We supply remote driving to haulage depots, and we need an electric forklift truck that loads trailers. A driver works it from the seat or from a control room, so one person can serve several docks. The truck enters trailers over dock plates, lifts stacked stillages under the trailer's roof and crosses wet yards. The remote driver must see ahead, behind, to both sides and along the forks. People nearby must see where the truck is going. A lost link must stop it.

We fit the truck into our own service, so batteries and forks must be ones that our depots already hold. The maker is a steel fabricator with a machine shop. It has no press for shaped panels, and this volume pays only for patterns and simple moulds.

| Need | Target or limit |
|---|---|
| Volume | 150 a year |
| Payload | 1,600 kg, centred 500 mm from the fork face |
| Supply | 48 V, 7 h a charge |
| Lift | at least 2,700 mm; the first 1,300 under a 2,700 mm roof |
| Lift speed, laden | at least 0.4 m/s |
| Load tilt | at least 6° each way |
| Load shift sideways | at least 80 mm each way |
| Width, forks centred | up to 1,200 mm |
| Turning radius | up to 1,700 mm |
| Ground clearance, forks raised | at least 75 mm |
| Mass with battery | up to 3,600 kg |
| Speed | at least 14 km/h seated, 6 km/h remote |
| Stop from remote speed | within 2 m |
| Ramp, laden | climb and hold 15 % |
| Battery | DIN 43531 A, 830 × 630 × 627 mm, 855 kg, changed without a crane |
| Forks | ISO 2328 class 2A |
| Overhead guard | ISO 6055, gaps up to 150 mm |
| Making cost | up to €35,000 with battery |

**Design reasoning**

## A load ahead of the wheels

The fork face stands 367 mm ahead of the front axle, so the load acts at 867 mm: 1,600 × 0.867 = 1,387 kg m. I estimate 3,255 kg for the equipped truck, with 1,580 kg on the rear wheels. At the 1,357 wheelbase that gives 2,144 kg m, or 1.55 times the load's moment. Laden, the rear wheels keep (2,144 − 1,387) / 1.357 = 558 kg.

The battery helps as ballast. The rest is a grey-iron counterweight, estimated at 650 kg and cored to walls of 62 mm, so the steering unit fits inside it. Concrete has a third of iron's density and would push the tail out.

On a 15 % ramp the laden truck (4,855 kg, 47.6 kN) needs 7.1 kN, plus about 0.9 kN of rolling resistance.

## The main choices

| Question | Chosen | Alternative | Why it loses |
|---|---|---|---|
| Turning | paired rear wheels, steered ±90° | steered axle with 70° of lock | the same body would sweep 1,766 mm |
| Traction | a motor at each front wheel | driven rear wheels | 558 kg at a grip of 0.6 gives 3.3 kN; the ramp needs 8.0 |
| Lift | carriage rises first, then the inner mast | both rise together, doubled by chains | after 1,300 of lift the mast would stand at 2,065 + 650 = 2,715 mm |
| Steering power | electric gearmotor | hydraulic | every stop cuts the pump, and steering with it |
| Battery change | rolled out to the side | lifted out | the guard's roof closes the way up |

## Pulling, holding and turning

Each 4.5 kW motor drives its wheel through a 17/83 spur pair and a planetary stage: 83/17 × (1 + 79/17) = 27.6 to 1. At 5,200 rpm on 457 mm tyres that is 16.2 km/h. The pair's peak pull is 2 × 52 × 27.6 × 0.95 / 0.2285 = 11.9 kN. The spring-applied brakes hold 2 × 35 × 27.6 / 0.2285 = 8.5 kN. The tyre's middle lies over the outer taper bearing, which keeps the wheel shaft's bending low.

The two rear wheels roll freely in opposite directions as they steer, so only their contact patches scrub. With a lever of a quarter of the tyre's width, that is 0.7 × 15.5 kN × 0.03 m, about 330 N m. The gearmotor gives 115 × 52/17, about 340 N m after losses, and 850 at its peak.

## Lifting under a trailer roof

A central ram of 69.85 mm lifts a crosshead through 750 mm, and two leaf chains double that to 1,500. Two rams of 31.75 mm then raise the inner mast by another 1,500. The order needs no valve: with a full load the central ram moves at about 9.4 MPa and the side rams at 12.7. The side rams set the power. At 0.4 m/s they need 1,583 mm² × 0.4 m/s × 12.7 MPa = 8.0 kW from an 11.5 kW pump motor.

Both mast stages use one bought channel, 127 × 57 with 15.9 mm walls. At full height the stages overlap by only 310 mm between rollers. The load's moment about the side rams is 15.7 kN × 0.811 m = 12.7 kN m, which puts about 20 kN on each roller and 60 MPa in each channel.

Two cylinders of 69.85 bore tilt the mast. At 16 MPa they pull 97 kN on a lever of at least 227 mm, or 22 kN m. The load alone needs 10.9 with the mast upright; I estimate up to 17 in all. A through-rod cylinder shifts the fork frame 100 mm each way on greased acetal pads.

## A frame around a battery that leaves sideways

The battery stands on two roller tracks and leaves through a door in the right side. That opening takes most of the side frame, so a solid bearer, 50.8 mm high, carries the axle plate's moment on beneath it.

The cost aim and the missing press settle the frame: flat S355 plate, cut and welded, with simple bends. They also settle the covers, which are thermoformed, because 150 sets a year can't repay injection moulds of that size.

Five slats close the guard's roof. The widest gap, beside the rails, is 149.4 mm. Four slats would leave 170.

## Seeing and stopping from afar

Five cameras look to both sides, to the rear, forward from under the roof, and along the forks. Red projectors mark the sides and tail, and floor spots run behind and ahead. Just over the front beam, about 2,050 high, the front spot would have to fall 15 m ahead to clear two stacked stillages. So it stands on a post, 2,330 high, and falls 5 m ahead of the fork tips. This holds up to 300 of lift; above that the stack can hide the light. The truck then only creeps, but people ahead may get no sign of it, so a second spot must shine past the stack. A sealed roof box holds the computer, modem and safety controller.

Any stop or lost link ramps the truck down at 1.5 m/s², more gently from creep speed. From 7 km/h that takes 1.94² / (2 × 1.5) = 1.3 m. Two channels then cut the torque and the brakes close.

## Pieces

| Family | Material | Process, and what it asks |
|---|---|---|
| Frame, guard, carriage plates | S355 | laser, plasma or flame cut; flat shapes, few bends |
| Mast channels, guard beams | S355 | sawn stock; plain ends |
| Counterweight | cast iron | sand cast with one core; 1.5° of draft |
| Gear and steering housings | cast iron | sand cast, turned all over |
| Gears | 16MnCr5; ring gear 42CrMo4 | hobbed and case-hardened; ring broached |
| Wheel shafts, rear axle | 42CrMo4 | turned; the wheel shafts' seats ground |
| Lift rods; tilt rods | hardened shaft steel; C45 | sawn chromed bar; turned and chromed |
| Hood sides, rear cover | ASA | thermoformed; drafted sides |
| Oil tank | HDPE | rotation moulded |
| Roof box | aluminium 5052 | cut and bent; ends welded in |
| Slide pads, hose sheaves | acetal | sawn and milled; turned |

Motors, brakes, pump, valves, inverters, bearings, chains, forks, wheels, seat, cameras and electronics, except the interface board, are bought as tested units.

## Cables and hoses that move

Motor cables run forward along the battery's left side, away from the door. Hoses to the inner mast hang in loops between the stages. Sideshift hoses run over sheaves beside the chains, and the fork camera's cable runs in an energy chain. The steering fuse is fed ahead of the contactor, so the truck steers through every stop.

## Assembly and service

The frame is welded first. The drive units enter from inside and pass their noses out through the axle plates. The steering unit rises from below, hydraulics and controllers follow, and the counterweight is bolted on. Guard, hood and seat come next. The mast hangs in two open seats closed by caps, so it comes off without disturbing the axle. Front wheels, forks, battery, door, gates and roof box finish the truck.

## Check against the brief

| Target | Verdict |
|---|---|
| Payload 1,600 kg at 500 mm | 1.55 against tipping forward on the level, from estimated masses; to be tested. Tipping sideways isn't shown: it must be worked out with the load raised and shifted, and for turns, where the controller sets no lower speed yet |
| 48 V, 7 h | 48 V met; 30 kWh used to 80 % allows 3.4 kW on average; duration to be tested |
| Lift 2,700; 1,300 under the roof | met: 3,000, with 1,500 before the mast grows; the antennas are highest at 2,400 |
| 0.4 m/s laden | power suffices; to be tested |
| Tilt 6° each way | met at 7° up to 1,000 of lift; **missed** above that, where forward tilt is held to 2°; the counterweight must grow, and whether the 345 kg left under the mass limit suffice has to be worked out. All of it over the rear wheels would raise the steering's need to 0.7 × 18.9 kN × 0.03 m, about 400 N m against the rated 340, so the gearmotor's heating must be checked too |
| Shift 80 mm | met, 100 |
| Width 1,200 | met, 1,077 over the door hinges |
| Turning radius 1,700 | met, 1,543 |
| Clearance 75 | 83 under the mast's foot at full back tilt, on new, unloaded tyres; whether the 8 to spare cover their sink and wear isn't shown. If they don't, the foot's plate must be made thinner |
| Mass 3,600 kg | 2,960 kg bare, about 3,255 equipped, as drawn; open until the heavier counterweight is sized; to be weighed |
| 14 and 6 km/h | met by gearing and control limit, 16 and 7 |
| Stop within 2 m | 1.3 m on the level plus the link's delay; to be tested. Not shown down a 15 % ramp: slope and stop add up to 0.30 g, and with the load leading the rear wheels stay down only to 0.25, so a lower speed and a gentler stop must be worked out for ramps |
| 15 % ramp | met by calculation for short ramps: 11.9 kN at peak torque against 8.0 to climb, 8.5 against 7.1 to hold. Rated torque gives only 4.0, so the length of ramp that the motors' heat allows has to be worked out |
| Battery and fork standards | met; the battery rolls out |
| ISO 6055 | gaps met by only 0.6 mm, so a jig must hold the slats for welding; impact to be tested |
| €35,000 at 150 a year | not costed; flat plate, sawn channel, thermoformed covers and bought units serve it, but parts and hours must be added up before release |
| Wet yards | the roof box is sealed and the steering gears are screened; for motors and controllers a protection class must still be set, then tested in spray |

Three weak spots stand out. I estimate that the laden truck would tip at about 6° forward at full height, so the controller limits the tilt. It has two channels for height, the encoders and, from 1,500 on, the mast switch, and two tilt sensors for the angle. If these differ by over 1°, lifting and forward tilt stop. No floor-level scanner detects people, so the truck needs a driver watching; for remote driving, safety scanners at both ends must also stop it short of anyone in its path, to be tested with loaded forks and in rain. A tall load hides the view of the fork camera, so with one the remote driver's view ahead is missed; a sixth camera must look past it, from a place to be found with stacked stillages.

You won't find the scanners, sixth camera, second front spot and heavier counterweight in the model that follows. The truck can't be released until they are fitted and proven, and the two tilt sensors and the front spot are proven too.

design.py (build123d, millimetres) builds the pieces and their assembly, and ends with product, the parts list, where each made piece names the folder of its shop programs. Its other words: bodies: what moves as one, the first standing still; joins: how the copies of a body hold; joints: a tree, each at 0 in the pose drawn; stops: copies that meet at the end of a range; loops: pins that close a linkage; couples: gears, screws, belts and cables; rolls: how it runs on the floor; cables: drawn only; order: each copy with the way it comes from, and how far; show: about six seconds of the product at work; along: threaded on before the wire is fixed; carries: the load of its use; yearly: how many are made in a year; spec: the ratings, loads, sizes and flows of such a product; drives: what moves each axis; tools: tool points with their payload. Part 1 of 8:

FILE: design.py
"""Remotely driven three-wheel electric forklift: 48 V, 1600 kg at 500 mm, two-stage mast with full free lift.

x points to the truck's right, y toward the forks; the origin lies on the floor under the front axle.
"""

import math
from collections import namedtuple
from itertools import accumulate

from build123d import *


def circle(radius, angles, centre=(0, 0)):
    return [(centre[0] + radius * math.cos(math.radians(a)), centre[1] + radius * math.sin(math.radians(a))) for a in angles]


def grid(us, vs):
    return [(u, v) for u in us for v in vs]


# Stock plate, named by its nearest millimetre
T2, T3, T5, T6, T8, T10, T13, T16, T19, T25, T32, T38 = 1.9, 3.04, 4.76, 6.35, 7.94, 9.53, 12.7, 15.88, 19.05, 25.4, 31.75, 38.1
EDGE_BREAK = 0.3  # on the cut and sawn edges that a hand meets
Section = namedtuple("Section", "w h wall r")  # hollow sections and channels

# Metric screws: coarse pitch and clearance hole. All that have no lock nut go in with thread locker
PITCH = {3: 0.5, 4: 0.7, 5: 0.8, 6: 1, 8: 1.25, 10: 1.5, 12: 1.75, 14: 2, 16: 2, 24: 3}
CLEAR = {3: 3.4, 4: 4.5, 5: 5.5, 6: 6.6, 8: 9, 10: 11, 12: 13.5, 14: 15.5, 16: 17.5, 24: 26}
PORT, PORT_PITCH = 14, 1.5  # hydraulic ports M14 x 1.5, ISO 9974-1
Insert = namedtuple("Insert", "hole head height")
CLINCH, RIVET_NUT = {4: Insert(5.4, 7.9, 2), 6: Insert(8.7, 11, 4)}, Insert(9, 13, 1.5)

# The truck
HALF_WIDTH, GUARD_TOP, TAIL_R = 530, 2040, 1543
WHEELBASE, TRACK, REAR_TRACK = 1357, 904, 176
AXLE_Z, REAR_Z = 228.5, 188
TILT_RANGE, STEER_RANGE, FREE_LIFT, MAST_LIFT, SIDESHIFT = 7, 90, 1500, 1500, 100
TILTED, LIFTED = 4, 240
PAYLOAD, LOAD_CENTRE = 1600, 500

# Sides: a yellow frame plate carries the panel; its waist sweeps up from the front wheel to the counterweight
PANEL_X = HALF_WIDTH - T6
SIDE_X = PANEL_X - T10
SILL_Z, ARCH_Y = 135, -247
WAIST = [(-50, 506, 300), (-390, 440, 600), (-900, 580, 1400), (-1338, 837)]
SEAM = [(-1305, 600, 600), (-1235, 400, 900), (-1190, 235, 150), (-1195, SILL_Z)]
SIDE_OUTLINE = [(ARCH_Y, SILL_Z), (ARCH_Y, 480, 245), (40, 480, 200), (120, 460), (127, 477), (88, 501, 50), *WAIST, *SEAM]
SIDE_WINDOW = [(-520, 265, 30), (-520, 415, 30), (-900, 525, 600), (-1060, 615, 30), (-1060, 265, 30)]
PANEL_OUTLINE = [(-170, 452), (-390, 429, 600), (-900, 569, 1400), (-1336, 824), (-1305, 600, 600), (-1235, 400, 900), (-1191, 238),
                 (-780, 222, 1500), (-515, 190, 30), (-468, 142), (-262, 142), (-262, 340, 200)]
FENDER_TOP = 498
FENDER_LINE, FENDER_RADII = [(120, 474), (85, FENDER_TOP), (-165, FENDER_TOP), (-256, 400), (-256, SILL_Z)], [16, 16, 16]
STEP_OUTLINE = [(-172, 499), (-262, 402), (-416, 425), (-416, 499), (-172, 513)]
GUSSET_OUTLINE = [(-1200, 715), (-1328, 790), (-1338, 837), (-1364, 927), (-1245, 927)]

# Battery door, on the right
DOOR_FRONT, DOOR_REAR, DOOR_SILL, DOOR_GAP = -428, -1098, 158, 4
HINGE_OUT, HINGE_HALF, HINGE_LEAF, HINGE_SWING = 15, 45, 4, 90
DOOR_SWING = 180  # the door folds back beside the counterweight, out of the battery's way
HINGE_HOLES = grid([-32], (-28, 28)) + grid([32], (-28, 0, 28))
DOOR_HINGE_Y, DOOR_HINGE_Z = DOOR_REAR - 6, (300, 590)
LATCH_AT, LATCH_THREAD = (-480, 290), 22

# Frame
BELLY_Z, BELLY_X = 100, 470
DECK_Z = BELLY_Z + T10
AXLE_PLATE_X, FLOOR_Z = 340, FENDER_TOP - T6
FRONT_WALL_Y, REAR_WALL_Y = -440, -1102
REAR_FACE_Y = REAR_WALL_Y - T13
BEAM = Section(50.8, 50.8, 4.76, 9.5)
AXLE_TIE_Y, AXLE_TIE_Z = -50, 358
PIVOT_Y, PIVOT_D, PIVOT_BUSH_D, CAP_SCREW_Z = 172, 45, 55, 46
FLOOR_SCREW_Y = (-60, -390)
ANCHOR, TILT_X, EYE_WIDTH, LUG_GAP, TILT_PIN_D, KEEPER_R = (-380, 385), 297, 20, 22, 25, 19
ANCHOR_BLOCK = (74, 120)
GUARD_SEAT_Z, REAR_FOOT_BOLTS = 640, grid([400], (-1145, -1240))
FRONT_FOOT_BOLTS = grid([400], (-55, -135))
WEIGHT_BOLTS = grid((-472, 472), (250, 560))
CHEEK_X, STEER_PLATE_Z, BRIDGE_Z, BRIDGE_SCREW_Y = 255, 420, 594, (-1310, -1404)
CHEEK_BACK_Y, GEAR_GUARD_SCREWS = -1446, grid((-CHEEK_X - T16 / 2, CHEEK_X + T16 / 2), (470, 560))

# Battery, DIN 43531 A
BATTERY, BATTERY_Y = (830, 630, 627), -767
BATTERY_RAIL, ROLLER_TRACK, TRACK_ROLLERS, TRACK_SCREWS = Section(50.8, 25.4, 4.76, 9.5), Section(44, 27.4, 3, 0), (17, 40, 22), grid((-300, 300), [0])  # rollers: count, pitch, diameter
BATTERY_Z = DECK_Z + BATTERY_RAIL.h + ROLLER_TRACK.h
BATTERY_GUIDE_X, BATTERY_PLAY, HOLD_DOWN = 240, 3, (22, 27)
SOCKET_AT, CONNECTOR, PLUG_LENGTH = (250, 850), (76, 50, 100), 92
PLUG_SCREWS, CONTACTS = grid((SOCKET_AT[0] - 50, SOCKET_AT[0] + 50), [SOCKET_AT[1]]), grid([0], (30, 72))
CABLE_WINDOW = (105, 182, 825, 875, 8)
BEARER_WIDTH, BATTERY_RAIL_Y, STOP_SCREWS = 101.6, (-1056, -478), grid([BATTERY[0] / 2 + 13], (-40, 40))
BEARER_Y, BEARER_FLARE_X, BEARER_FLARE_Y = (FRONT_WALL_Y - T10 + REAR_WALL_Y) / 2, 467, (-760, -600)
TONGUE_END_Y, TONGUE_TIP = -270, 20

# Counterweight. Each row is a station round its right half: crease height, depth under the crease, depth of the ledge above, inset of the foot
WEIGHT_TOP, WEIGHT_FOOT, WEIGHT_SILL, LEDGE_Z, CORNER_R, PARTING_Y, DRAFT = 930, 112, 143, 548, 50, -1375, 1.5
WEIGHT_SIDE = {y: (244, 11, 0, 26) for y in (-1100, -1200, -1300, PARTING_Y)}  # by y
WEIGHT_CORNER = {0: (252, 13, 1, 25), 24: (275, 15, 5, 23), 48: (312, 15, 9, 23), 71: (342, 15, 10, 22)}  # by angle round the corner
WEIGHT_BACK = {460: (362, 14, 10, 22), 400: (378, 11, 8, 22), 320: (390, 6, 4, 22), 220: (400, 1, 1, 22), 110: (407, 1, 0, 22), 0: (410, 1, 0, 22)}  # by x
WHEEL_ARCH = [(257, 100), (246, 250, 900), (215, 398, 62), (0, 415, 900)]
WEIGHT_WALL, BOSS_X, WELL_X, RIB_TOP, FLANK_X = 62, 445, 280, 596, 507
BAND = [(409, 835, 4), (378, 786, 15), (0, 718, 900)]
BAND_R, BAND_T = 1531, 5
RED_REFLECTOR = [(398, 830), (372, 791), (270, 772), (266, 793), (352, 804), (366, 830)]
WHITE_REFLECTOR = [(362, 829), (350, 807), (265, 797), (260, 829)]
TOW_Y, TOW_POCKET_Z, TOW_NOTCH_Z, TOW_HOLE = -1510, 601, 884, 25
TOW_PIN, TOW_KNOB_Z, TOW_KNOB = (23.812, 408), TOW_NOTCH_Z + 24, [(6, -16), (6, 0), (13, 0), (13, 18), (31.5, 24), (31.5, 31), (22, 35)]

# Hood, its thermoformed sides and the rear cover
SHELL_WALL, COVER_HOLE, COVER_WASHER = 3.2, 8, (6.4, 18, 1.6)
HOOD_X, HOOD_RADII = 450, [62, 6, 6]
HOOD_LINE = [(FRONT_WALL_Y + T3, 500), (FRONT_WALL_Y + T3, 814), (REAR_WALL_Y + T3, 895), (REAR_WALL_Y + T3, 1212 + T3), (-1235, 1212 + T3)]
HOOD_FRONT_SCREWS, HOOD_REAR_SCREWS = grid((-390, 390), (540, 690)), grid((-280, 280), [940])
HOOD_SIDE = [(-432, 384, 45), (-432, 815, 80), (-740, 862, 1500), (-1100, 903, 45), (-1100, 600, 45), (-850, 480, 600)]
HOOD_SIDE_DEPTH, HOOD_SIDE_EDGE = 63, 28
HOOD_SIDE_SCREWS = [(-490, 436), (-780, 516), (-1040, 636)]
VENTS = [([(-568, 742), (-760, 778), (-965, 792)], 20), ([(-538, 687), (-750, 728), (-960, 746)], 20), ([(-539, 652), (-758, 692), (-970, 712)], 8)]  # arc and width
CREASE, SEAM_Y, SEAM_Z, GROOVE = [(-557, 768), (-779, 816), (-1060, 842)], -1038, (686, 828), (5.5, 1.2)
COVER_Y, COVER_X, COVER_Z, COVER_DEPTH, COVER_CROWN_R, COVER_EDGE = -1261, 446, (934, 1177), 84, 2400, 14
RECESS, RECESS_Z, RECESS_DEPTH = (470, 76), 1112, 64
GRIP = [(-42, RECESS_Z - 12, 6), (42, RECESS_Z - 12, 6), (42, RECESS_Z + 12, 6), (-42, RECESS_Z + 12, 6)]
COVER_SCREWS = grid((-195, 195), [RECESS_Z])

# Overhead guard
GUARD_X, PILLAR_Y, PILLAR_LEAN, ROOF_FALL = 495, -1108, 11, 3.7
REAR_PILLAR, GUARD_RAIL = Section(152.4, 63.5, 3.175, 12), Section(76.2, 50.8, 4.76, 12)
HEAD_BEAM, WAIST_BEAM = Section(114.3, 50.8, 4.76, 9.5), Section(31.75, 63.5, 3.175, 6.5)
PILLAR_IN_X, PILLAR_BACK_Y = GUARD_X - REAR_PILLAR.h, PILLAR_Y - REAR_PILLAR.w
RAIL_X, RAIL_IN_X = GUARD_X - GUARD_RAIL.h / 2, GUARD_X - GUARD_RAIL.h
PILLAR_FOOT, RAIL_END = Vector(0, -84, FENDER_TOP + T10), Vector(0, PILLAR_Y, 1997)
PILLAR_WAY = Vector(0, -math.sin(math.radians(PILLAR_LEAN)), math.cos(math.radians(PILLAR_LEAN)))
RAIL_WAY = Vector(0, -math.cos(math.radians(ROOF_FALL)), math.sin(math.radians(ROOF_FALL)))
PILLAR_LENGTH = (RAIL_END - PILLAR_FOOT).cross(RAIL_WAY).X / PILLAR_WAY.cross(RAIL_WAY).X
ROOF_CORNER = PILLAR_FOOT + PILLAR_WAY * PILLAR_LENGTH
RAIL_LENGTH, ROOF_MITRE = (RAIL_END - ROOF_CORNER).length, (90 - PILLAR_LEAN - ROOF_FALL) / 2
FRONT_BEAM_AT, HEAD_BEAM_Z, WAIST_BEAM_TOP = 62, 1979, 1212
BROW_Z, BROW_Y, BROW_R, BROW_RIM = HEAD_BEAM_Z - HEAD_BEAM.w / 2, -1338, 1250, (6.35, 38.1)
BROW_LIP, RIB, RIB_FOOT_Z, RIB_Y, CORNER_PLATE = 6, (19.05, 4.76), 935, -1234, 110
SLAT_X, SLAT_HEIGHT = (-290, -145, 0, 145, 290), 40
COWL_LINE, COWL_RADII = [(-296, 850), (-296, 912), (-160, 922), (-78, FENDER_TOP + 14)], [10, 12]
HANDLE_LINE, HANDLE_RADII, HANDLE_D = [(-315, 1775), (-505, 1712), (-468, 1335), (-220, 1260)], [50, 70], 19.05
SIDE_TAB_Y, SIDE_CAMERA_Z, SIDE_PROJECTOR_Z = -790, 1900, 2130
CAMERA_TAB_Y, CAMERA_TAB_Z = -1260, 1815

# Gates: a ring inside two tubes, on a plate that hangs on the rear pillar
GATE_X, GATE_HINGE_Y, GATE_HINGE_Z = GUARD_X + RIVET_NUT.height, -1165, (1048, 1892)
GATE_PLATE = [(GATE_HINGE_Y + 6, 1000, 5), (-1062, 1000, 15), (-1016, 1075, 30), (-1016, 1545, 20), (-1100, 1600, 80), (-1112, 1940, 8), (GATE_HINGE_Y + 6, 1940, 5)]
GATE_TUBE, GATE_RING_AT, GATE_RING_R, GATE_END_Y = (25.4, 2), (-822, 1287), 184, -1090
GATE_TOP_ANGLES, GATE_LOW_ANGLE, GATE_TIP_Y, GATE_KNEE_Y, GATE_LOW_TIP, GATE_PLUG_Y = (82, 38), -95, -325, -660, (-300, 935), (-1072, -1036)
STRIKER, CATCH_Z = [(-238, 905, 10), (-238, 1030, 10), (-350, 1065, 10), (-385, 935, 10)], 985
CATCH_SCREWS = grid([0], (-33, 33))
HOOP_LINE, HOOP_R, HOOP_D, HOOP_Z = [(-905, 0), (-800, 340), (-695, 0)], 38, 19.05, (1056, 1440)
GATE_KNOB, GATE_SPARE_HOLES = [(9, 0), (18, 9), (18, 15), (11, 15), (11, 28), (18, 28, 2), (18, 46), (9, 55)], grid([-1089], (1020, 1076))

# Wheels
TYRE = [(101.5, 55), (114.2, 55), (114.2, 65), (165, 80, 120), (AXLE_Z, 70, 20)]  # half of an 18 x 7-8
REAR_TYRE = [(114.5, 48), (125.2, 48), (125.2, 57), (152, 67, 60), (REAR_Z, 61, 16)]  # half of a 140/55-9
LUGS, WHEEL_BOLT_R, REAR_BOLT_R, WHEEL_BOLT_ANGLES = 20, 63, 58, range(0, 360, 72)
PILOT_D, REAR_PILOT_D = 94, 80

# Drive unit. Its z points out of the truck and its x to the rear; the ..._AT are distances from the truck's middle
MODULE, PINION, SPUR, SUN, PLANET, RING = 1.5, 17, 83, 17, 31, 79
MOTOR_OFFSET, PLANET_R, PLANET_ANGLES = MODULE * (PINION + SPUR) / 2, MODULE * (SUN + PLANET) / 2, (0, 120, 240)
HOUSING_AT, SPUR_AT, PLANET_AT, CARRIER_AT, CONE_AT, FLANGE_AT = 290, 293, 324, 360.5, (400, 458), 487
COVER_AT = HOUSING_AT - T19
NOSE_D, RING_D, GEAR_WIDTH, SPUR_WIDTH, MOTOR_SPIGOT_D = 160, 140, 36, 23, 40
UNIT_BOLT_R, UNIT_BOLT_ANGLES = 91, [22.5 + 45 * k for k in range(8)]
COVER_SCREW_R, COVER_SCREW_ANGLES, DOWEL_ANGLES = 88, (35, 105, 155, 205, 255, 325), (68, 232)
MOTOR_SCREWS, MOTOR_LENGTH, BRAKE_SCREW_R, BRAKE_SCREW_ANGLES = grid((-76, 76), (-76, 76)), 185, 70, (60, 180, 300)
BRAKE_D, BRAKE_LENGTH = 165, 48
PINION_POCKET, PLUG_Z, DOWEL_SEAT, DOWEL_HOLE, SUN_BEARING_SEAT = (34, 29), 14, 7.99, 8.03, 40.02  # 40 G7 for a 6203, whose outer ring stands still and slides in
O_RING_LEAD, SEAT_LEAD, SUN_LEAD = (1.6, 20, 0.5), 0.8, 1  # the O-ring's lead-in, ISO 3601-2: length, degrees and the radius of its edges
SUN_HEXAGON, SHAFT_HEXAGON, PLANET_PIN_DEPTH, NEEDLES = 18, 36, 25, (20.03, 26, 30)
PLANET_PIN_D, PLANET_BORE, PLANET_PIN_SEAT = 19.995, 25.982, 19.955  # 20 h5 and 26 N6 for an HK 2030; the press fit comes off the carrier's hole
PILOT_BEARING, END_WASHER = (20, 42, 8), (41.5, 9, 0.5)  # the washer's diameter, its thickness and the rim that backs the bearing
RING_DOWEL_Z, RING_DOWEL_R, RING_DOWEL_ANGLES, PINION_PIN_Z, SHAFT_SHIM = 42, 66, (45, 135, 225, 315), -7.5, (25, 35, 0.5)
Taper = namedtuple("Taper", "bore outside width cup")
B32011, B32015, B30208, B30206 = Taper(55, 90, 23, 17.5), Taper(75, 115, 25, 19), Taper(40, 80, 19.75, 16), Taper(30, 62, 17.25, 14)
GRIPPED, SEATED = 0.02, 0.013  # bearing seats: P7 in a housing and m6 on a shaft, on the radius
HOUSING_OUTSIDE = [(102, 0), (102, 50), (79.9, 50), (79.9, 78), (78, 80), (78, 108), (58, 136), (58, 179)]
HOUSING_BORE = [(71, 0), (71, 30), (RING_D / 2, 31), (RING_D / 2, 70), (62, 70), (62, 102), (45 - GRIPPED, 108), (45 - GRIPPED, 133), (40.5, 133), (40.5, 145), (45 - GRIPPED, 145), (45 - GRIPPED, 179)]
WHEEL_SHAFT = [(21, 0), (21, 22), (27.5 + SEATED, 22), (27.5 + SEATED, 79.5), (35, 79.5), (35, 94.5), (79, 94.5), (79, 108.5), (PILOT_D / 2 - 0.1, 108.5), (PILOT_D / 2 - 0.1, 121)]
WHEEL_SHAFT_AT = FLANGE_AT - WHEEL_SHAFT[7][1]
CARRIER_OUTSIDE, CARRIER_BORE = [(56, 0), (56, 29), (33, 29), (33, 39.5)], [(20.99, 0), (20.99, 17.5), (17.5, 17.5), (17.5, 39.5)]
SUN_SHAFT = [(8.506, 0), (8.506, 15), (10.5, 15), (10.5, 38.1), (MODULE * (SUN + 2) / 2, 38.1), (MODULE * (SUN + 2) / 2, 82), (9.985, 82), (9.985, 90)]  # it floats 0.5 between its two bearings
PINION_SHAFT = [(7.985, -28), (7.985, 0), (MODULE * (PINION + 2) / 2, 0), (MODULE * (PINION + 2) / 2, 25)]
PLANET_PIN = [(15, -3.5), (15, -0.5), (PLANET_PIN_D / 2, -0.5), (PLANET_PIN_D / 2, 61)]

# Steering unit. Its origin lies on the floor under the steering axis
STEER_MODULE, STEER_PINION, STEER_GEAR, STEER_WIDTH = 3, 17, 52, 30
STEER_OFFSET = STEER_MODULE * (STEER_PINION + STEER_GEAR) / 2
STEER_SPIGOT_D, STEER_BOLTS = 140, circle(81, range(0, 360, 60))
UPRIGHT_Z, STEER_HOUSING_Z, STEER_CONE_Z, STEER_GEAR_Z = 386, 402, 413, 538
STEER_HOUSING_OUTSIDE = [(92, 0), (92, 18), (69.97, 18), (69.97, 46), (57, 78), (57, 133)]
STEER_HOUSING_BORE = [(62.5, 0), (62.5, 10), (57.5 - GRIPPED, 10), (57.5 - GRIPPED, 36), (51, 36), (51, 48), (40.5, 80), (40.5, 113), (45 - GRIPPED, 113), (45 - GRIPPED, 133)]
UPRIGHT = [(74, 0), (74, 14), (55, 14), (55, 27), (37.5 + SEATED, 27), (37.5 + SEATED, 54), (33, 60), (33, 126), (27.5 + SEATED, 126), (27.5 + SEATED, 151.5), (24, 151.5), (24, 178), (20, 178), (20, 197)]
UPRIGHT_HEXAGON, STEER_PINION_WIDTH = 41, STEER_WIDTH + 2
GEARMOTOR_SCREWS, GEARMOTOR_SPIGOT_D = grid((-46, 46), (-46, 46)), 70
SPLINE_D, SPLINE_MODULE, SPLINE_TEETH, SPLINE_FLANK = 25, 1.25, 18, {"angle": 30, "shift": 0.45}  # the gearmotor's shaft in its pinion: DIN 5480 25 x 1.25 x 18, 9H/8h
HUB_SPLINE, SHAFT_SPLINE = {"tip": 1, "root": 0, "backlash": 0, **SPLINE_FLANK}, {"tip": 0.9, "root": 0.1, "backlash": 0.1, **SPLINE_FLANK}
SPLINE_PILOT_D, SPLINE_PILOT_LENGTH, PILOT_RELIEF = 26, 5, (26.6, 1.5)  # the plain seat between spline and shoulder, and the grinding relief under its bore
HUB_LEAD_IN, NOSE_LEAD_IN = 1.4, 1.5  # the entering ends of both splines are chamfered past the roots
GEARMOTOR_NOSE = STEER_GEAR_Z - 0.5 - BRIDGE_Z - T16
SENSOR_SCREWS, SENSOR_D, SENSOR_SEAT, SENSOR_NOSE = grid([0], (-27, 27)), 36, 36.1, 10
MAGNET, MAGNET_CARRIER, CARRIER_SPIGOT = (10, 4), (20, 12), (10, 8)  # diameter and length; the magnet's poles lie across its axis
BRIDGE_DOWELS = grid((-CHEEK_X - T16 / 2, CHEEK_X + T16 / 2), [0])
AXLE_SEAT_D, HUB_AT, HUB_CONE_AT, HUB_PIN_AT = 50, 20, (32, 109.25), 126.5
REAR_AXLE = [(25.02, 0), (25.02, 16), (24, 17), (24, 32), (20, 32), (20, 53), (15, 82), (15, 108.5), (12, 108.5), (12, 133)]  # one half
HUB_OUTSIDE = [(48, 0), (48, 60), (72, 60), (72, 76), (REAR_PILOT_D / 2 - 0.1, 76), (REAR_PILOT_D / 2 - 0.1, 98)]
HUB_BORE = [(41, 0), (41, 11), (40 - GRIPPED, 12), (40 - GRIPPED, 31.75), (35.5, 31.75), (35.5, 40), (27, 62), (27, 72), (31 - GRIPPED, 72), (31 - GRIPPED, 92), (31.6, 92), (31.6, 95), (31 - GRIPPED, 95), (31 - GRIPPED, 98)]

# Mast
MAST_CHANNEL, OUTER_X, INNER_X = Section(127, 57.15, 15.875, 0), 330, 267
MAST_BACK, MAST_FRONT = PIVOT_Y - MAST_CHANNEL.w / 2, PIVOT_Y + MAST_CHANNEL.w / 2
MAST_FOOT, MAST_TOP = BELLY_Z + T25, 2030
OUTER_TOP, INNER_FOOT, INNER_TOP = MAST_TOP - T25 - 3, MAST_FOOT + 4, MAST_TOP - T25
TIE_Z, TIE_NOTCH_Y = (640, 1748, OUTER_TOP - T25), 86
INNER_TIE_Z, INNER_TIE_HEIGHT = (135, 850), 130
SHELF_TOP, COLLAR_Z = 185, 850
MAST_PIN = (55, 455)
ROLLER, HEAD_ROLLER_D, STUB_SPIGOT_D, STUB_FLANGE, ROLLER_HUB = (50, 94.8, 40), 88.4, 25, 5, 33.5  # bore, outside, width
ROLLER_GAP, ROLLER_COVER, SIDE_ROLLER, SIDE_INSERT = 2, (64, 6), (26, 22), (35, 20)  # the gap lies between a roller's face and the web; the others are diameter and length
ROLLER_SCREWS, ROLLER_SCREW_DEPTH = grid((-21, 21), [0]), 12
SIDE_PLAY = 0.2  # each side roller is set to this, off the web, by its eccentric pin
FOOT_ROLLER_Z, HEAD_ROLLER_Z, CARRIAGE_ROLLER_Z = 180, 1990, (180, 450)  # the foot rollers ride on the inner mast, the head rollers stand on the outer one
TRACK_BAR, TRACK_BAR_Y, TRACK_BAR_FOOT = (44.45, 19.05), 128, 240
HEAD_ROLLER_Y, FLANGE_END_Z = TRACK_BAR_Y + TRACK_BAR[1] + 0.2 + HEAD_ROLLER_D / 2, HEAD_ROLLER_Z - 50
WEAR_PLUG_AT, WEAR_PLUG_D = (293, 1930), 20
CHANNEL_HEAD_Z = 1900  # the outer channel's milled head is butt-welded on and ground flush
STUB_END, ROLLER_ROOM = STUB_FLANGE + ROLLER_HUB + 0.1, STUB_FLANGE + ROLLER[2] + ROLLER_GAP
PIVOT_STUB = [(12.4, -MAST_CHANNEL.wall), (12.4, 0), (36, 0), (36, 5), (PIVOT_D / 2 - 0.12, 5), (PIVOT_D / 2 - 0.12, 37)]
PIVOT_FLANGE, PIVOT_LIP, BUSH_CRUSH = (66, 3.5), (60, 28), 0.04  # the cap squeezes the bush between its flange and its lip
GREASE_GROOVE, GREASE_HOLE = (T25 / 2 - 2, T25 / 2 + 2), 3
CAP_HEIGHT, CAP_HALF = 46, 64
HEAD_GUSSET = [(150, 1690, 10), (150, OUTER_TOP), (4, OUTER_TOP), (4, 1955, 20), (62, 1850, 60), (62, 1690, 10)]
HEAD_WINDOW = [(42, 1955, 6), (98, 1955, 6), (98, 1852, 6)]
GUIDE, GUIDE_AT, GUIDE_Z, GUIDE_STAY_Z = Section(50.8, 25.4, 3.175, 0), (-405, 67), (560, 2120), 680
GUIDE_ARM_X, GUIDE_ARM_Y, GUIDE_ARM_RADII = -222, (-22, 18), [9]
ENERGY_CHAIN, CHAIN_BEND_R, CHAIN_BEND_Z = Section(40, 42, 4, 0), 60, 590 + LIFTED / 2  # its bend rises half as far as the forks
CHAIN_SCREWS, COAX_HOLE, COAX_HOLE_D = grid((-8, 8), [2100 - GUIDE_Z[0]]), (0, 2070 - GUIDE_Z[0]), 14
CHAIN_END_Y, CHAIN_END_Z, CHAIN_END_SCREWS = GUIDE_AT[1] + GUIDE.wall + ENERGY_CHAIN.h / 2 + 2 * CHAIN_BEND_R, 620, grid((-10, 10), [62])
TOP_TIE_X, CARRIAGE_STOP_SCREWS, CARRIAGE_STOP_WIDTH = INNER_X + 4, grid((5 - INNER_X, INNER_X - 5), (-18, 18)), 64
BUFFER, OVERRUN = (20, 10), 30  # at full free lift the carriage stands this far under the buffers, more than the 28 that the chain anchors take up
HOSE_LANE, LANE_Y, LOOP_Z, CLAMP_Z, CLAMP_SCREWS = (145, 60), 73, 270, 1060, (-107, -64)
HOSE_LOOPS = {"lift": (130, 0, 19), "left": (85, -5.5, 9), "right": (85, 5.5, 9), "signal": (45, 0, 5)}  # radius of the hanging loop, offset in the lane, diameter

# Cylinders
Port = namedtuple("Port", "thread stud bore flats nose")
PORT_14, PORT_22 = Port(PORT, 12, 8, 19, 18), Port(22, 14, 12, 27, 24)
Valve = namedtuple("Valve", "thread pitch length bore")
CHECK_10, CHECK_16 = Valve(10, 1, 7, 5), Valve(16, 1.5, 11, 8)
Ram = namedtuple("Ram", "bore tube rod seat thread pitch neck stroke port screw cushion check")  # seat: the bore for the gland's O-ring; cushion: the pocket's diameter and the nose's play in it
LIFT_RAM = Ram(38.1, 50.8, 31.75, 45, 48, 1.5, 63.5, MAST_LIFT, PORT_14, 12, (20, 0.12), CHECK_10)
FREE_RAM = Ram(76.2, 88.9, 69.85, 82, 85, 2, 101.6, FREE_LIFT / 2, PORT_22, 16, (26, 0.2), CHECK_16)  # halved by the chains, its area is 1.21 times that of both lift rams, so it moves first
TILT_RAM = Ram(69.85, 82.55, 31.75, 69.85, 75, 1.5, 82.55, None, PORT_14, None, None, None)
LIFT_RAM_AT, FREE_RAM_Y = (240, 56), 166
BASE_HEIGHT, PISTON_LENGTH, RAM_PISTON_LENGTH, GLAND_LENGTH, PORT_Z = 58, 40, 50, 43, 38
PISTON_AT, CUSHION_LENGTH, CHECK_Z, PISTON_SEAT, BLEED_Z = BASE_HEIGHT + 5, 11, 17, (3.5, 1), 5  # the piston rests on a ring of this width and height
ROD_AT = PISTON_AT + RAM_PISTON_LENGTH
PORT_FLAT, PORT_FLAT_WIDTH, PISTON_FLAT, PISTON_POCKET, BOSS_HEIGHT, BOSS_SPIGOT_D = 2.5, 32, 3, 38, 18, 13
FREE_ROD_LENGTH, SEAL_GROOVE, NECK_LIP, GLAND_THREAD_END = 825, 6.35, 10, 23
TILT_EYE, TILT_BASE, TILT_ROD_END, TILT_ROD_THREAD = 40, 30, 74, 24
ROD_END_SET, ROD_END_THREAD = 20, 46  # the rod ends are screwed in or out until both cylinders bottom together
CROSSHEAD, CROSSHEAD_SCREWS, SHEAVE_AXLE_D = (110, 63.5), grid([0], (-21, 21)), 25
CHAIN_X, CHAIN_R, CHAIN_D = 75, 46, 15  # leaf chain BL534, 15.875 pitch
ANCHOR_STUD, ANCHOR_SET, CHAIN_GUARD_RADII = 85, 22, [6] * 4
HOSE_SHEAVE_X, HOSE_SHEAVE_WIDTH, CABLE_GROOVE, HOSE_GROOVE = 95.2, 25, 6, 17
SHEAVE_WIDTH, SHEAVE_BEARING = 30, (25, 52, 18)

# Carriage and forks: ISO 2328 class 2A, 407 over the bars, 16 lip
FORK_FACE, FORK_SECTION, FORK_LENGTH, FORK_X, FORK_LOW = 367, (100, 40), 1150, 280, 35
FORK_FRAME_Y, FORK_FRAME_X, FORK_FRAME_Z = FORK_FACE - FORK_SECTION[1], 490, (FORK_LOW + 76, FORK_LOW + 76 + 407)
FRAME_BAR, FRAME_LIP, NOTCH_PITCH, FORK_STOP_X = (76.2, 19.05), 16, 70, 478
FRAME_BAR_Z, PLATE_BACK = (FORK_FRAME_Z[0] + FRAME_LIP, FORK_FRAME_Z[1] - FRAME_LIP - FRAME_BAR[0]), FORK_FRAME_Y - T16
FRAME_BACK = PLATE_BACK - FRAME_BAR[1]
HANGER, HANGER_LENGTH, HANGER_TOP = Section(50.8, 38.1, 7.938, 0), 900, FORK_FRAME_Z[1] - FRAME_LIP
BAR_Y = FRAME_BACK - HANGER.w / 2 + T25 / 2
BAR_BACK, TOP_BAR, LOW_BAR = BAR_Y - T25, (-GUIDE_AT[0] - ENERGY_CHAIN.w / 2 - T8, 410, HANGER_TOP - HANGER.wall - 6), (400, 150, 215)
ROLLER_PLATE_X = INNER_X - MAST_CHANNEL.wall - ROLLER_ROOM
PAD_X, PAD, PAD_ROOF, PAD_SLOT = 275, (110, 34.5, 26), 6, T25 + 0.2
STRIP, STRIP_T = (120, 36), 12.5
HOOK_X, HOOK_Z, HOOK_WIDTH, HOOK_SCREWS = 290, 126, 56, (-15, 15)
HOOK_BAR, HOOK_STEP = (50.8, 38.1), (FRAME_BACK - BAR_BACK + 1.5, LOW_BAR[1] - 1.5 - HOOK_Z)
SHIFT_Y, SHIFT_Z, SHIFT_ROD_X, SHIFT_FOOT_Z, SHIFT_D, SHIFT_BORE, SHIFT_ROD_D = 272, 312, 400, 45, 60, 50, 25
CHAIN_LUG_Z, WIRE_ARM_Z, CAMERA_POST_SCREWS, FORK_CAMERA_AT = 163, 260, grid([-472], (445, 485)), (-472, 700)
STILLAGE, STILLAGE_FOOT = (1240, 760, 730), 95

# Hydraulics, under the floor
PUMP_AT, PUMP_MOTOR = (49, -325, 222), (200, 280)
PUMP_SCREWS = grid((PUMP_AT[0] + 24, PUMP_AT[0] - PUMP_MOTOR[1] - 24), (PUMP_AT[1] - 80, PUMP_AT[1] + 80))
VALVE_AT = (227, -330)
VALVE_SCREWS = grid([VALVE_AT[0]], (VALVE_AT[1] - 85, VALVE_AT[1] + 85))
TANK, TANK_Y, TANK_Z, TANK_WALL, TANK_CAP_AT = (440, 322, 144), -260, 342, 5, (-150, 70)
BAFFLE_X, BAFFLE_Y, BAFFLE = -100, -25, (34, 60)  # a rib in the floor that leads the return round the tank's far end
Elbow = namedtuple("Elbow", "at turn bore hose hole")
SUCTION, RETURN, HOSE_Z, ELBOW_REACH = Elbow((105, 85), -90, 32, 42, 50), Elbow((170, -112), 0, 19, 26, 38), 308, 45
PRESSURE_Z, VALVE_INLET, VALVE_INLET_TOP = 148, (22, -53), 118
FILTER_AT, FILTER_D, FILTER_INLET_Z, FILTER_SCREWS = (440, -380), 90, 195, grid((-405, -355), [375])
SHELF_SCREWS, STRAP_SCREW_X = grid((-150, 150), [AXLE_TIE_Z + 6]), 240
SHELF_RADII, STRAP_RADII = [6, 6], [3, 22, 22, 3]

# Controllers on the cooling plate
COOLING_X, COOLING_Z, COOLING_SCREWS = 380, (656, 1150), [(-290, 680), (-210, 895), (290, 895), (20, 680)]
Casing = namedtuple("Casing", "width height depth places studs", defaults=[()])
STUD_HEIGHT, BUS_DEPTH, BUS_Z, BUS_BAR = 8, 88, (995, 1035), (31.75, T5)  # the minus and the plus bar
INVERTER = Casing(165, 190, BUS_DEPTH, grid((-295, -125, 45), [1030]), grid((-55, 0, 55), [-79]) + grid([0], (-35, 5)) + [(-45, 55)])  # studs: three phases, minus, plus, key
CONTACTOR, MAIN_FUSE = Casing(80, 110, BUS_DEPTH, [(172, 1074)], grid((-20, 20), [-39])), Casing(40, 110, BUS_DEPTH, [(242, 995)], grid([0], (-40, 40)))
FUSE, FUSE_BOX = Casing(40, 60, 40, grid([290], (990, 1090)), grid([0], (-16, 16))), Casing(56, 110, 40, [(347, 1040)], grid((-14, 14), [-39]))  # the fuse box's studs: 24 V, 0 V
STEERING_CONTROLLER = Casing(130, 130, 50, [(120, 738)], grid(range(-52, 53, 26), [-49]))  # studs: angle sensor, key, motor, minus, plus
CONVERTER = Casing(150, 130, 65, [(275, 738)], grid(range(-56, 57, 28), [-49]))  # studs: 24 V, 0 V, key, minus, plus
COOLED_UNITS = INVERTER, CONVERTER, STEERING_CONTROLLER, CONTACTOR, MAIN_FUSE, FUSE, FUSE_BOX
BLOWER, BLOWER_Z, BLOWER_SCREWS = (97, 94, 33), 869, [(-54, -30), (54, -30)]

# Driver's place
SEAT_X, SEAT_Z, SEAT_RAIL_X, SEAT_SCREW_Y, SEAT_CABLE = -85, 905, 160, (-640, -930), (215, -960)
COLUMN_SCREWS, COLUMN_LEAN, COLUMN_LENGTH, STEERING_WHEEL_D = grid((-45, 45), (-32, 32)), 22, 300, 300
DISPLAY_X, DISPLAY_SCREWS, STOP_X, STOP_THREAD, STOP_HOLE, HORN_X = 250, grid((-60, 60), [0]), 100, 22, 22.4, 365
PEDAL_AT, PEDAL_SCREWS = grid((-20, 150), [-250]), grid((-42, 42), [0])
MAT_T, CUSHION_TOP = 6, 80

# Lamps and the remote driving kit
SIGNAL_AT, WORK_LAMP_AT = grid((-330, 330), [1978]), grid((-140, 140), [1970])
LAMP_STUDS, STUD_LENGTH = SIGNAL_AT + WORK_LAMP_AT, 18
PANEL_SCREWS, BRACKET_SCREWS = grid((-330, 330), (1938, 2018)), grid((-24, 24), [1992])
BRACKET_Y, BRACKET_TOP, SPOT_Z, REAR_CAMERA_Z, REAR_PROJECTOR_Z = -1358, 2020, 1975, 1858, 1778
Yoke = namedtuple("Yoke", "span pivot reach")  # between its ears; how deep the pivot lies in what it carries, and how far from the plate
SPOT_YOKE, PROJECTOR_YOKE, CAMERA_YOKE, YOKE_T, YOKE_WIDTH, PIVOT_THREAD = Yoke(116, 46, 60), Yoke(62, 29, 42), Yoke(44, 15, 32), 3, 22, 9
SPOT_DIPS, PROJECTOR_DIPS, CAMERA_DIPS = (26, 15), (64, 64, 57), (40, 40, 35, 10, 10)  # degrees: the spots fall 4 m behind the truck and 5 m ahead of the forks, the red lines 1 m from its sides and its tail
FRONT_SPOT_RISE = 380  # over the front beam's middle, so that the light passes over two stacked stillages
SIGNAL, WORK_LAMP, PROJECTOR = (176, 62, 28, 12), (88, 88, 52, 14), (PROJECTOR_YOKE.span, 44, 58, 12)
BRACKET_RADII, BOX_RADII, LID_RADII = [6, 6], [4] * 4, [3, 3]
MIRROR_X, GROMMET_D, PILLAR_CABLE_HOLES = 335, 25, [(-1150, 1000), (-1150, 1960)]
TOWER_X, TOWER_DROP, TOWER_D, TOWER_CORE, TOWER_LIGHT, TOWER_SCREWS = 375, 12, 60, 20, 35, grid((-40, 40), [0])
BOX_X, BOX_Y, BOX_Z, BOX_SCREW_Y = 310, (-1208, -935), (2066, 2226), (-1168, -985)
BOX_LIP, LIP_SCREWS = 26, grid(range(-275, 276, 110), (BOX_Y[0] + 17, BOX_Y[1] - 17))  # the lip and the lid's screws in it
BLIND_NUT_HEIGHT, VENT_AT, VENT_THREAD = 9, (75, -1150), 12
LID_SCREW_Y, SINK_SCREWS, ANTENNA_AT = (-1160, -985), grid((-1122, -988), [2150]), (-955, 2110)
GASKET_T, LID_Z = 2, BOX_Z[1] + 1.65
GLANDS, GLAND_THREAD, BOX_STOP_AT = grid((-245, -195, -145, -95, -45, 30, 80, 135, -8), [2142]), 20, (235, 2148)
LOOM_D, LEAD_D, TWIN = 9, 5, 3.25  # the first gland seals on the roof loom, each other one on two leads that lie this far off its axis
COMPUTER, MODEM, SAFETY_CONTROLLER = Casing(170, 160, 75, [(-150, -1062)]), Casing(90, 70, 32, [(170, -1017)]), Casing(70, 70, 90, [(182, -1122)])
BOARD, BOARD_R, BOARD_T, BOARD_AT, BOARD_HOLES, STANDOFF = (90, 120), 3, 1.6, (30, -1040), grid((-40, 40), (-55, 55)), 10
SOCKETS = {"truck": (-21, -48), "lamps": (14, -48), "computer": (-34, 2), "safety": (34, -14), "tower": (34, 11), "modem": (34, 31)}
TIE_SENSOR_AT, FREE_ENCODER_X, ENCODER_HEIGHT, WIRE_OUTLET = (165, 38), -145, 44, 36
MAST_SWITCH_AT, MAST_SWITCH = (-TIE_SENSOR_AT[0], TIE_SENSOR_AT[1]), (12, 1, 50)  # thread, pitch and length
INNER_TIE_SCREWS = grid((FREE_ENCODER_X - 30, FREE_ENCODER_X + 30), [55])
TIE_SCREWS = [(s * TIE_SENSOR_AT[0] + u, TIE_SENSOR_AT[1]) for s in (-1, 1) for u in (-30, 30)]


# Features that many pieces share

ADD, CUT = Mode.ADD, Mode.SUBTRACT
CENTRE = [(0, 0)]
RIGHT, LEFT, FRONT, BACK, UP, DOWN = (1, 0, 0), (-1, 0, 0), (0, 1, 0), (0, -1, 0), (0, 0, 1), (0, 0, -1)
SIDES = (-1, 1)


def outline(points, plane=Plane.XY):
    """A closed sketch through (u, v) or (u, v, corner radius)."""
    turn = sum(a[0] * b[1] - b[0] * a[1] for a, b in zip(points, points[1:] + points[:1]))
    with BuildSketch(plane) as sketch:
        Polygon(*[p[:2] for p in (points if turn > 0 else points[::-1])], align=None)
        for u, v, radius in (p for p in points if len(p) == 3 and p[2]):
            fillet(sketch.vertices().sort_by_distance((u, v, 0))[0], radius)
    return sketch.sketch


def symmetric(half):
    """A whole outline from its right half."""
    return half + [(-p[0], *p[1:]) for p in reversed(half) if p[0]]


def rectangle(u0, u1, v0, v1, radius=0):
    return [(u0, v0, radius), (u1, v0, radius), (u1, v1, radius), (u0, v1, radius)]


def block(x0, x1, y0, y1, z0, z1, radius=0, mode=ADD):
    """A box between its faces, with all edges rounded."""
    box = Solid.make_box(x1 - x0, y1 - y0, z1 - z0, Plane((x0, y0, z0)))
    add(box.fillet(radius, box.edges()) if radius else box, mode=mode)


def posts(d, z0, z1, at=CENTRE, plane=Plane.XY, mode=ADD):
    """Cylinders square to a plane."""
    with Locations(*[plane.location * Pos(u, v, (z0 + z1) / 2) for u, v in at]):
        Cylinder(d / 2, z1 - z0, mode=mode)


def holes(d, z0, z1, at=CENTRE, plane=Plane.XY):
    posts(d, z0, z1, at, plane, CUT)


def window(points, z0, z1, plane=Plane.XY):
    extrude(outline(points, plane.offset(z0)), z1 - z0, mode=CUT)


def facing(point, way):
    """A place whose z points the given way: out of a hole, or toward a screw's head."""
    return Plane(point, z_dir=way).location


def on_face(at, z, way=UP):
    return [facing((u, v, z), way) for u, v in at]


def blind(d, depth, places):
    """Drilled holes that end in the drill's point."""
    with Locations(*places):
        add(Solid.revolve(Face(Wire.make_polygon([(0, 0, 0), (d / 2, 0, 0), (d / 2, 0, -depth), (0, 0, -depth - 0.3 * d)])), 360, Axis.Z), mode=CUT)


def tapped(size, depth, places, pitch=None):
    """Blind tapped holes, drilled two pitches deeper than the thread."""
    pitch = pitch or PITCH[size]
    blind(round(size - pitch + 0.01, 1), depth + 2 * pitch, places)
    with Locations(*places):
        Cylinder(size / 2, depth, align=(Align.CENTER, Align.CENTER, Align.MAX), mode=CUT)


def countersunk(size, depth, places, sunk=0):
    """Clearance holes for ISO 10642 heads, which may lie sunk under a sliding face."""
    with Locations(*places):
        CounterSinkHole(CLEAR[size] / 2, 1.12 * size + sunk, depth, 90)


def dress(piece, axis=Axis.Z, circles=False):
    """Breaks the edges round the first and the last flat face along an axis: both faces of a plate, both ends of a sawn length."""
    faces = piece.faces().filter_by(GeomType.PLANE).sort_by(axis)
    chamfer([edge for face in (faces[0], faces[-1]) for edge in face.edges() if circles or not edge.is_closed], EDGE_BREAK)


def dress_bent(sheet, t):
    """Breaks the cut edges of a bent sheet, on both faces."""
    skins = [face for face in sheet.faces() if all(abs(edge.length - t) > 0.001 for edge in face.edges())]
    rims = [edge for face in skins for edge in face.edges() if not edge.is_closed]
    chamfer([edge for edge in rims if rims.count(edge) == 1], EDGE_BREAK)


def broken(profile, edge):
    """A half section (radius, z) with its square outside corners chamfered; a third number sets one corner's chamfer."""
    turn = sum(a[0] * b[1] - b[0] * a[1] for a, b in zip(profile, profile[1:] + profile[:1]))
    points = []
    for before, here, after in zip(profile[-1:] + profile, profile, profile[1:] + profile[:1]):
        at, size = Vector(here[:2]), here[2] if len(here) == 3 else edge
        come, go = at - Vector(before[:2]), Vector(after[:2]) - at
        square = abs(come.dot(go)) < 1e-6 and come.cross(go).Z * turn > 0
        if square and size and at.X and min(come.length, go.length) > 1.5 * size:
            points += [tuple(at - come.normalized() * size)[:2], tuple(at + go.normalized() * size)[:2]]
        else:
            points.append(tuple(here[:2]))
    return points


def turned(profile, edge=0.5, mode=ADD):
    """A half section revolved about z, with its edges broken."""
    revolve(outline(broken(profile, edge), Plane.XZ), Axis.Z, mode=mode)


def steps(*rows, start=0):
    """The outside or the bore of a turned piece from rows of (diameter, z where that diameter ends)."""
    starts = [start] + [z for _, z in rows]
    return [p for (d, z), z0 in zip(rows, starts) for p in ((d / 2, z0), (d / 2, z))]


def filled(outside):
    return [(0, outside[0][1]), *outside, (0, outside[-1][1])]


def hollow(outside, bore):
    return outside + bore[::-1]


def ring(bore, outside, width):
    return hollow(steps((outside, width)), steps((bore, width)))


def hexagon(across_flats):
    return circle(across_flats / math.sqrt(3), range(0, 360, 60))


def folded(line, t, radii):
    """The section of a bent sheet: line is one face, the sheet lies to its left; radii are the inside radii of its bends."""
    ways = [(Vector(b) - Vector(a)).normalized() for a, b in zip(line, line[1:])]
    lefts = [Vector(-w.Y, w.X) for w in ways]
    near, far = [line[0]], [tuple(Vector(line[0]) + lefts[0] * t)[:2]]
    for corner, come, go, radius in zip(line[1:], lefts, lefts[1:], radii):
        turns_left = come.cross(go).Z > 0
        near.append((*corner, radius + t * turns_left))
        far.append((*tuple(Vector(corner) + (come + go) * (t / (1 + come.dot(go))))[:2], radius + t * (not turns_left)))
    return near + [line[-1], tuple(Vector(line[-1]) + lefts[-1] * t)[:2]] + far[::-1]


def bent_tube(line, radii, d, wall=0):
    """Tube or rod along a line in the XY plane, with these centre-line radii."""
    with BuildLine() as path:
        FilletPolyline(*line, radius=radii)
    with BuildSketch(Plane(line[0], z_dir=Vector(line[1]) - Vector(line[0]))) as section:
        Circle(d / 2)
        if wall:
            Circle(d / 2 - wall, mode=CUT)
    sweep(section.sketch, path.line)


def box_section(size, length, start=0, end=0):
    """A length of rectangular hollow section along z, with mitred ends."""
    with BuildSketch(Plane.XY.offset(-size.w)) as section:
        RectangleRounded(size.w, size.h, size.r)
        RectangleRounded(size.w - 2 * size.wall, size.h - 2 * size.wall, size.r - size.wall, mode=CUT)
    extrude(section.sketch, length + 2 * size.w)
    split(bisect_by=Plane((0, 0, 0), z_dir=(-math.tan(math.radians(start)), 0, 1)), keep=Keep.TOP)
    split(bisect_by=Plane((0, 0, length), z_dir=(-math.tan(math.radians(end)), 0, 1)), keep=Keep.BOTTOM)


def channel(size, length):
    """A length of channel along z: its back lies on y = 0, its legs point to +y."""
    w, h, t = size.w / 2, size.h, size.wall
    extrude(outline(symmetric([(w, 0), (w, h), (w - t, h), (w - t, t)])), length)


def involute(module, count, tip=1, root=1.25, backlash=0.1, angle=20, shift=0):
    """One flank of the tooth that lies on +x, from root to tip, as (radius, degrees); angle is the pressure angle."""
    pitch, pressure = module * count / 2, math.radians(angle)
    base, half = pitch * math.cos(pressure), ((math.pi + 4 * shift * math.tan(pressure)) * module - backlash) / (4 * pitch) + math.tan(pressure) - pressure
    low, high = pitch - root * module, pitch + tip * module
    radii = [max(base, low), (2 * max(base, low) + high) / 3, high]
    flank = [(r, math.degrees(half - math.tan(math.acos(base / r)) + math.acos(base / r))) for r in radii]
    return [(low, flank[0][1])] * (low < base) + flank

def teeth(module, count, z=0, **form):
    """The sketch of a spur gear."""
    flank, step = involute(module, count, **form), 360 / count
    edges = []
    for k in range(count):
        rise, fall = ([Vector(*circle(r, [k * step + way * a])[0]) for r, a in flank] for way in (-1, 1))
        following = Vector(*circle(flank[0][0], [(k + 1) * step - flank[0][1]])[0])
        edges += [Edge.make_three_point_arc(*rise[-3:]), Edge.make_line(rise[-1], fall[-1]), Edge.make_three_point_arc(*fall[-3:]), Edge.make_line(fall[0], following)]
        edges += [Edge.make_line(*side[:2]) for side in (rise, fall) if len(side) == 4]
    return Pos(0, 0, z) * Face(Wire(edges))


def side(x):
    """Where a plate stands that is drawn as (y, z) and is thick toward +x."""
    return Plane.YZ.offset(x).location


def pair(x, t):
    """The left and the right place of such a plate, from its inner face."""
    return [side(-x - t), side(x)]


def across(y):
    """Where a plate stands that is drawn as (x, z) and is thick toward the rear."""
    return Plane.XZ.offset(-y).location


def along(origin, z_way, x_way):
    return Plane(origin, x_dir=x_way, z_dir=z_way).location


# Frame


def door_opening(grown):
    return rectangle(DOOR_REAR - grown, DOOR_FRONT + grown, DOOR_SILL + DOOR_GAP - grown, 900)


def door_hinge_holes(way):
    return [(DOOR_HINGE_Y + u, z + v) for z in DOOR_HINGE_Z for u, v in HINGE_HOLES if u * way > 0]


def make_left_side_frame():
    with BuildPart() as part:
        extrude(outline(SIDE_OUTLINE), T10)
        window(SIDE_WINDOW, 0, T10)
        holes(6, 0, T10, HOOD_SIDE_SCREWS)
        dress(part)
    return part.part


def make_right_side_frame():
    with BuildPart() as part:
        extrude(outline(SIDE_OUTLINE), T10)
        window(door_opening(DOOR_GAP), 0, T10)
        holes(6, 0, T10, door_hinge_holes(-1))
        dress(part)
    return part.part


def make_battery_door():
    with BuildPart() as part:
        extrude(outline(SIDE_OUTLINE), T10)
        extrude(outline(door_opening(0)), T10, mode=Mode.INTERSECT)
        window([(y + 20 * (y < -1000), z, r) for y, z, r in SIDE_WINDOW], 0, T10)
        holes(6, 0, T10, HOOD_SIDE_SCREWS + door_hinge_holes(1))
        holes(LATCH_THREAD, 0, T10, [LATCH_AT])
        dress(part)
    return part.part


def make_side_panel():
    with BuildPart() as part:
        extrude(outline(PANEL_OUTLINE), T6)
        dress(part)
    return part.part


def make_door_panel():
    with BuildPart() as part:
        extrude(outline(PANEL_OUTLINE), T6)
        extrude(outline(door_opening(0)), T6, mode=Mode.INTERSECT)
        holes(CLEAR[6], 0, T6, door_hinge_holes(1))
        holes(LATCH_THREAD + 2, 0, T6, [LATCH_AT])
        dress(part)
    return part.part


def make_front_panel():
    with BuildPart() as part:
        extrude(outline(PANEL_OUTLINE), T6)
        window(rectangle(-1400, DOOR_FRONT + DOOR_GAP, 0, 900), 0, T6)
        dress(part)
    return part.part


def make_rear_panel():
    with BuildPart() as part:
        extrude(outline(PANEL_OUTLINE), T6)
        window(rectangle(DOOR_REAR - DOOR_GAP, 0, 0, 900), 0, T6)
        for z in DOOR_HINGE_Z:
            window(rectangle(DOOR_HINGE_Y - 54, 0, z - HINGE_HALF - 4, z + HINGE_HALF + 4, 4), 0, T6)
        dress(part)
    return part.part


def fender(way):
    with BuildPart() as part:
        extrude(outline(folded(FENDER_LINE, T6, FENDER_RADII)), SIDE_X - AXLE_PLATE_X - T25)
        inner = AXLE_PLATE_X + T25 if way > 0 else SIDE_X
        at = [(y, way * (x - inner)) for x, y in FRONT_FOOT_BOLTS]
        holes(CLEAR[10], -FENDER_TOP, -FLOOR_Z, at, Plane.XZ)
        dress_bent(part, T6)
    return part.part


def make_left_fender():
    return fender(-1)


def make_right_fender():
    return fender(1)


def make_step_sill():
    with BuildPart() as part:
        extrude(outline(STEP_OUTLINE), T5)
        dress(part)
    return part.part


def make_pillar_gusset():
    with BuildPart() as part:
        extrude(outline(GUSSET_OUTLINE), T5)
        dress(part)
    return part.part


def make_belly_plate():
    with BuildPart() as part:
        extrude(outline(symmetric([(BELLY_X, REAR_FACE_Y), (BELLY_X, -440), (AXLE_PLATE_X + T25 + 12, -330), (AXLE_PLATE_X + T25 + 12, -215, 10)])), T10)
        window(rectangle(-300, 300, -1030, -520, 40), 0, T10)
        holes(10, 0, T10, PUMP_SCREWS)
        holes(8, 0, T10, VALVE_SCREWS)
        dress(part)
    return part.part


def make_front_bulkhead():
    with BuildPart() as part:
        extrude(outline(symmetric([(BELLY_X, DECK_Z), (SIDE_X, SILL_Z), (SIDE_X, 378), (440, 378, 10), (440, 720, 20)])), T10)
        window(rectangle(-495, -380, 175, 350, 15), 0, T10)  # cable way
        window(rectangle(-330, 330, 550, 670, 30), 0, T10)
        window(rectangle(AXLE_PLATE_X - 0.5, BEARER_FLARE_X + 0.5, BELLY_Z, DECK_Z + BEAM.h), 0, T10)  # the door bearer runs through
        window(rectangle(SIDE_X - 22, SIDE_X - 12, LATCH_AT[1] - 50, LATCH_AT[1] + 50, 4), 0, T10)  # the latch's cam turns into it
        holes(5, 0, T10, SHELF_SCREWS)
        holes(6, 0, T10, HOOD_FRONT_SCREWS)
        dress(part)
    return part.part


def make_rear_bulkhead():
    with BuildPart() as part:
        extrude(outline(symmetric([(BELLY_X, DECK_Z), (SIDE_X, SILL_Z), (SIDE_X, GUARD_SEAT_Z), (310, GUARD_SEAT_Z, 15), (310, 965, 20)])), T13)
        window(rectangle(-200, 200, 480, 640, 30), 0, T13)
        window(rectangle(*CABLE_WINDOW), 0, T13)
        holes(CLEAR[24], 0, T13, WEIGHT_BOLTS)
        holes(8, 0, T13, COOLING_SCREWS)
        holes(6, 0, T13, HOOD_REAR_SCREWS + PLUG_SCREWS)
        dress(part)
    return part.part


def make_axle_plate():
    with BuildPart() as part:
        extrude(outline([(FRONT_WALL_Y, DECK_Z), (115, DECK_Z, 30), (PIVOT_Y, 160), (PIVOT_Y, 297), (110, 345, 60), (0, 400, 40), (-20, FLOOR_Z), (FRONT_WALL_Y, FLOOR_Z)]), T25)
        window(rectangle(-400, -270, 165, 345, 30), 0, T25)  # for cables on the left and the filter's hoses on the right
        dress(part)
        holes(8, 0, T25, FILTER_SCREWS)
        holes(NOSE_D, 0, T25, [(0, AXLE_Z)])
        holes(CLEAR[10], 0, T25, circle(UNIT_BOLT_R, UNIT_BOLT_ANGLES, (0, AXLE_Z)))
        holes(PIVOT_BUSH_D, 0, T25, [(PIVOT_Y, AXLE_Z)])
        tapped(12, 24, [facing((PIVOT_Y, AXLE_Z + s * CAP_SCREW_Z, T25 / 2), RIGHT) for s in SIDES])
        tapped(8, 14, [facing((y, FLOOR_Z, T25 / 2), FRONT) for y in FLOOR_SCREW_Y])
    return part.part
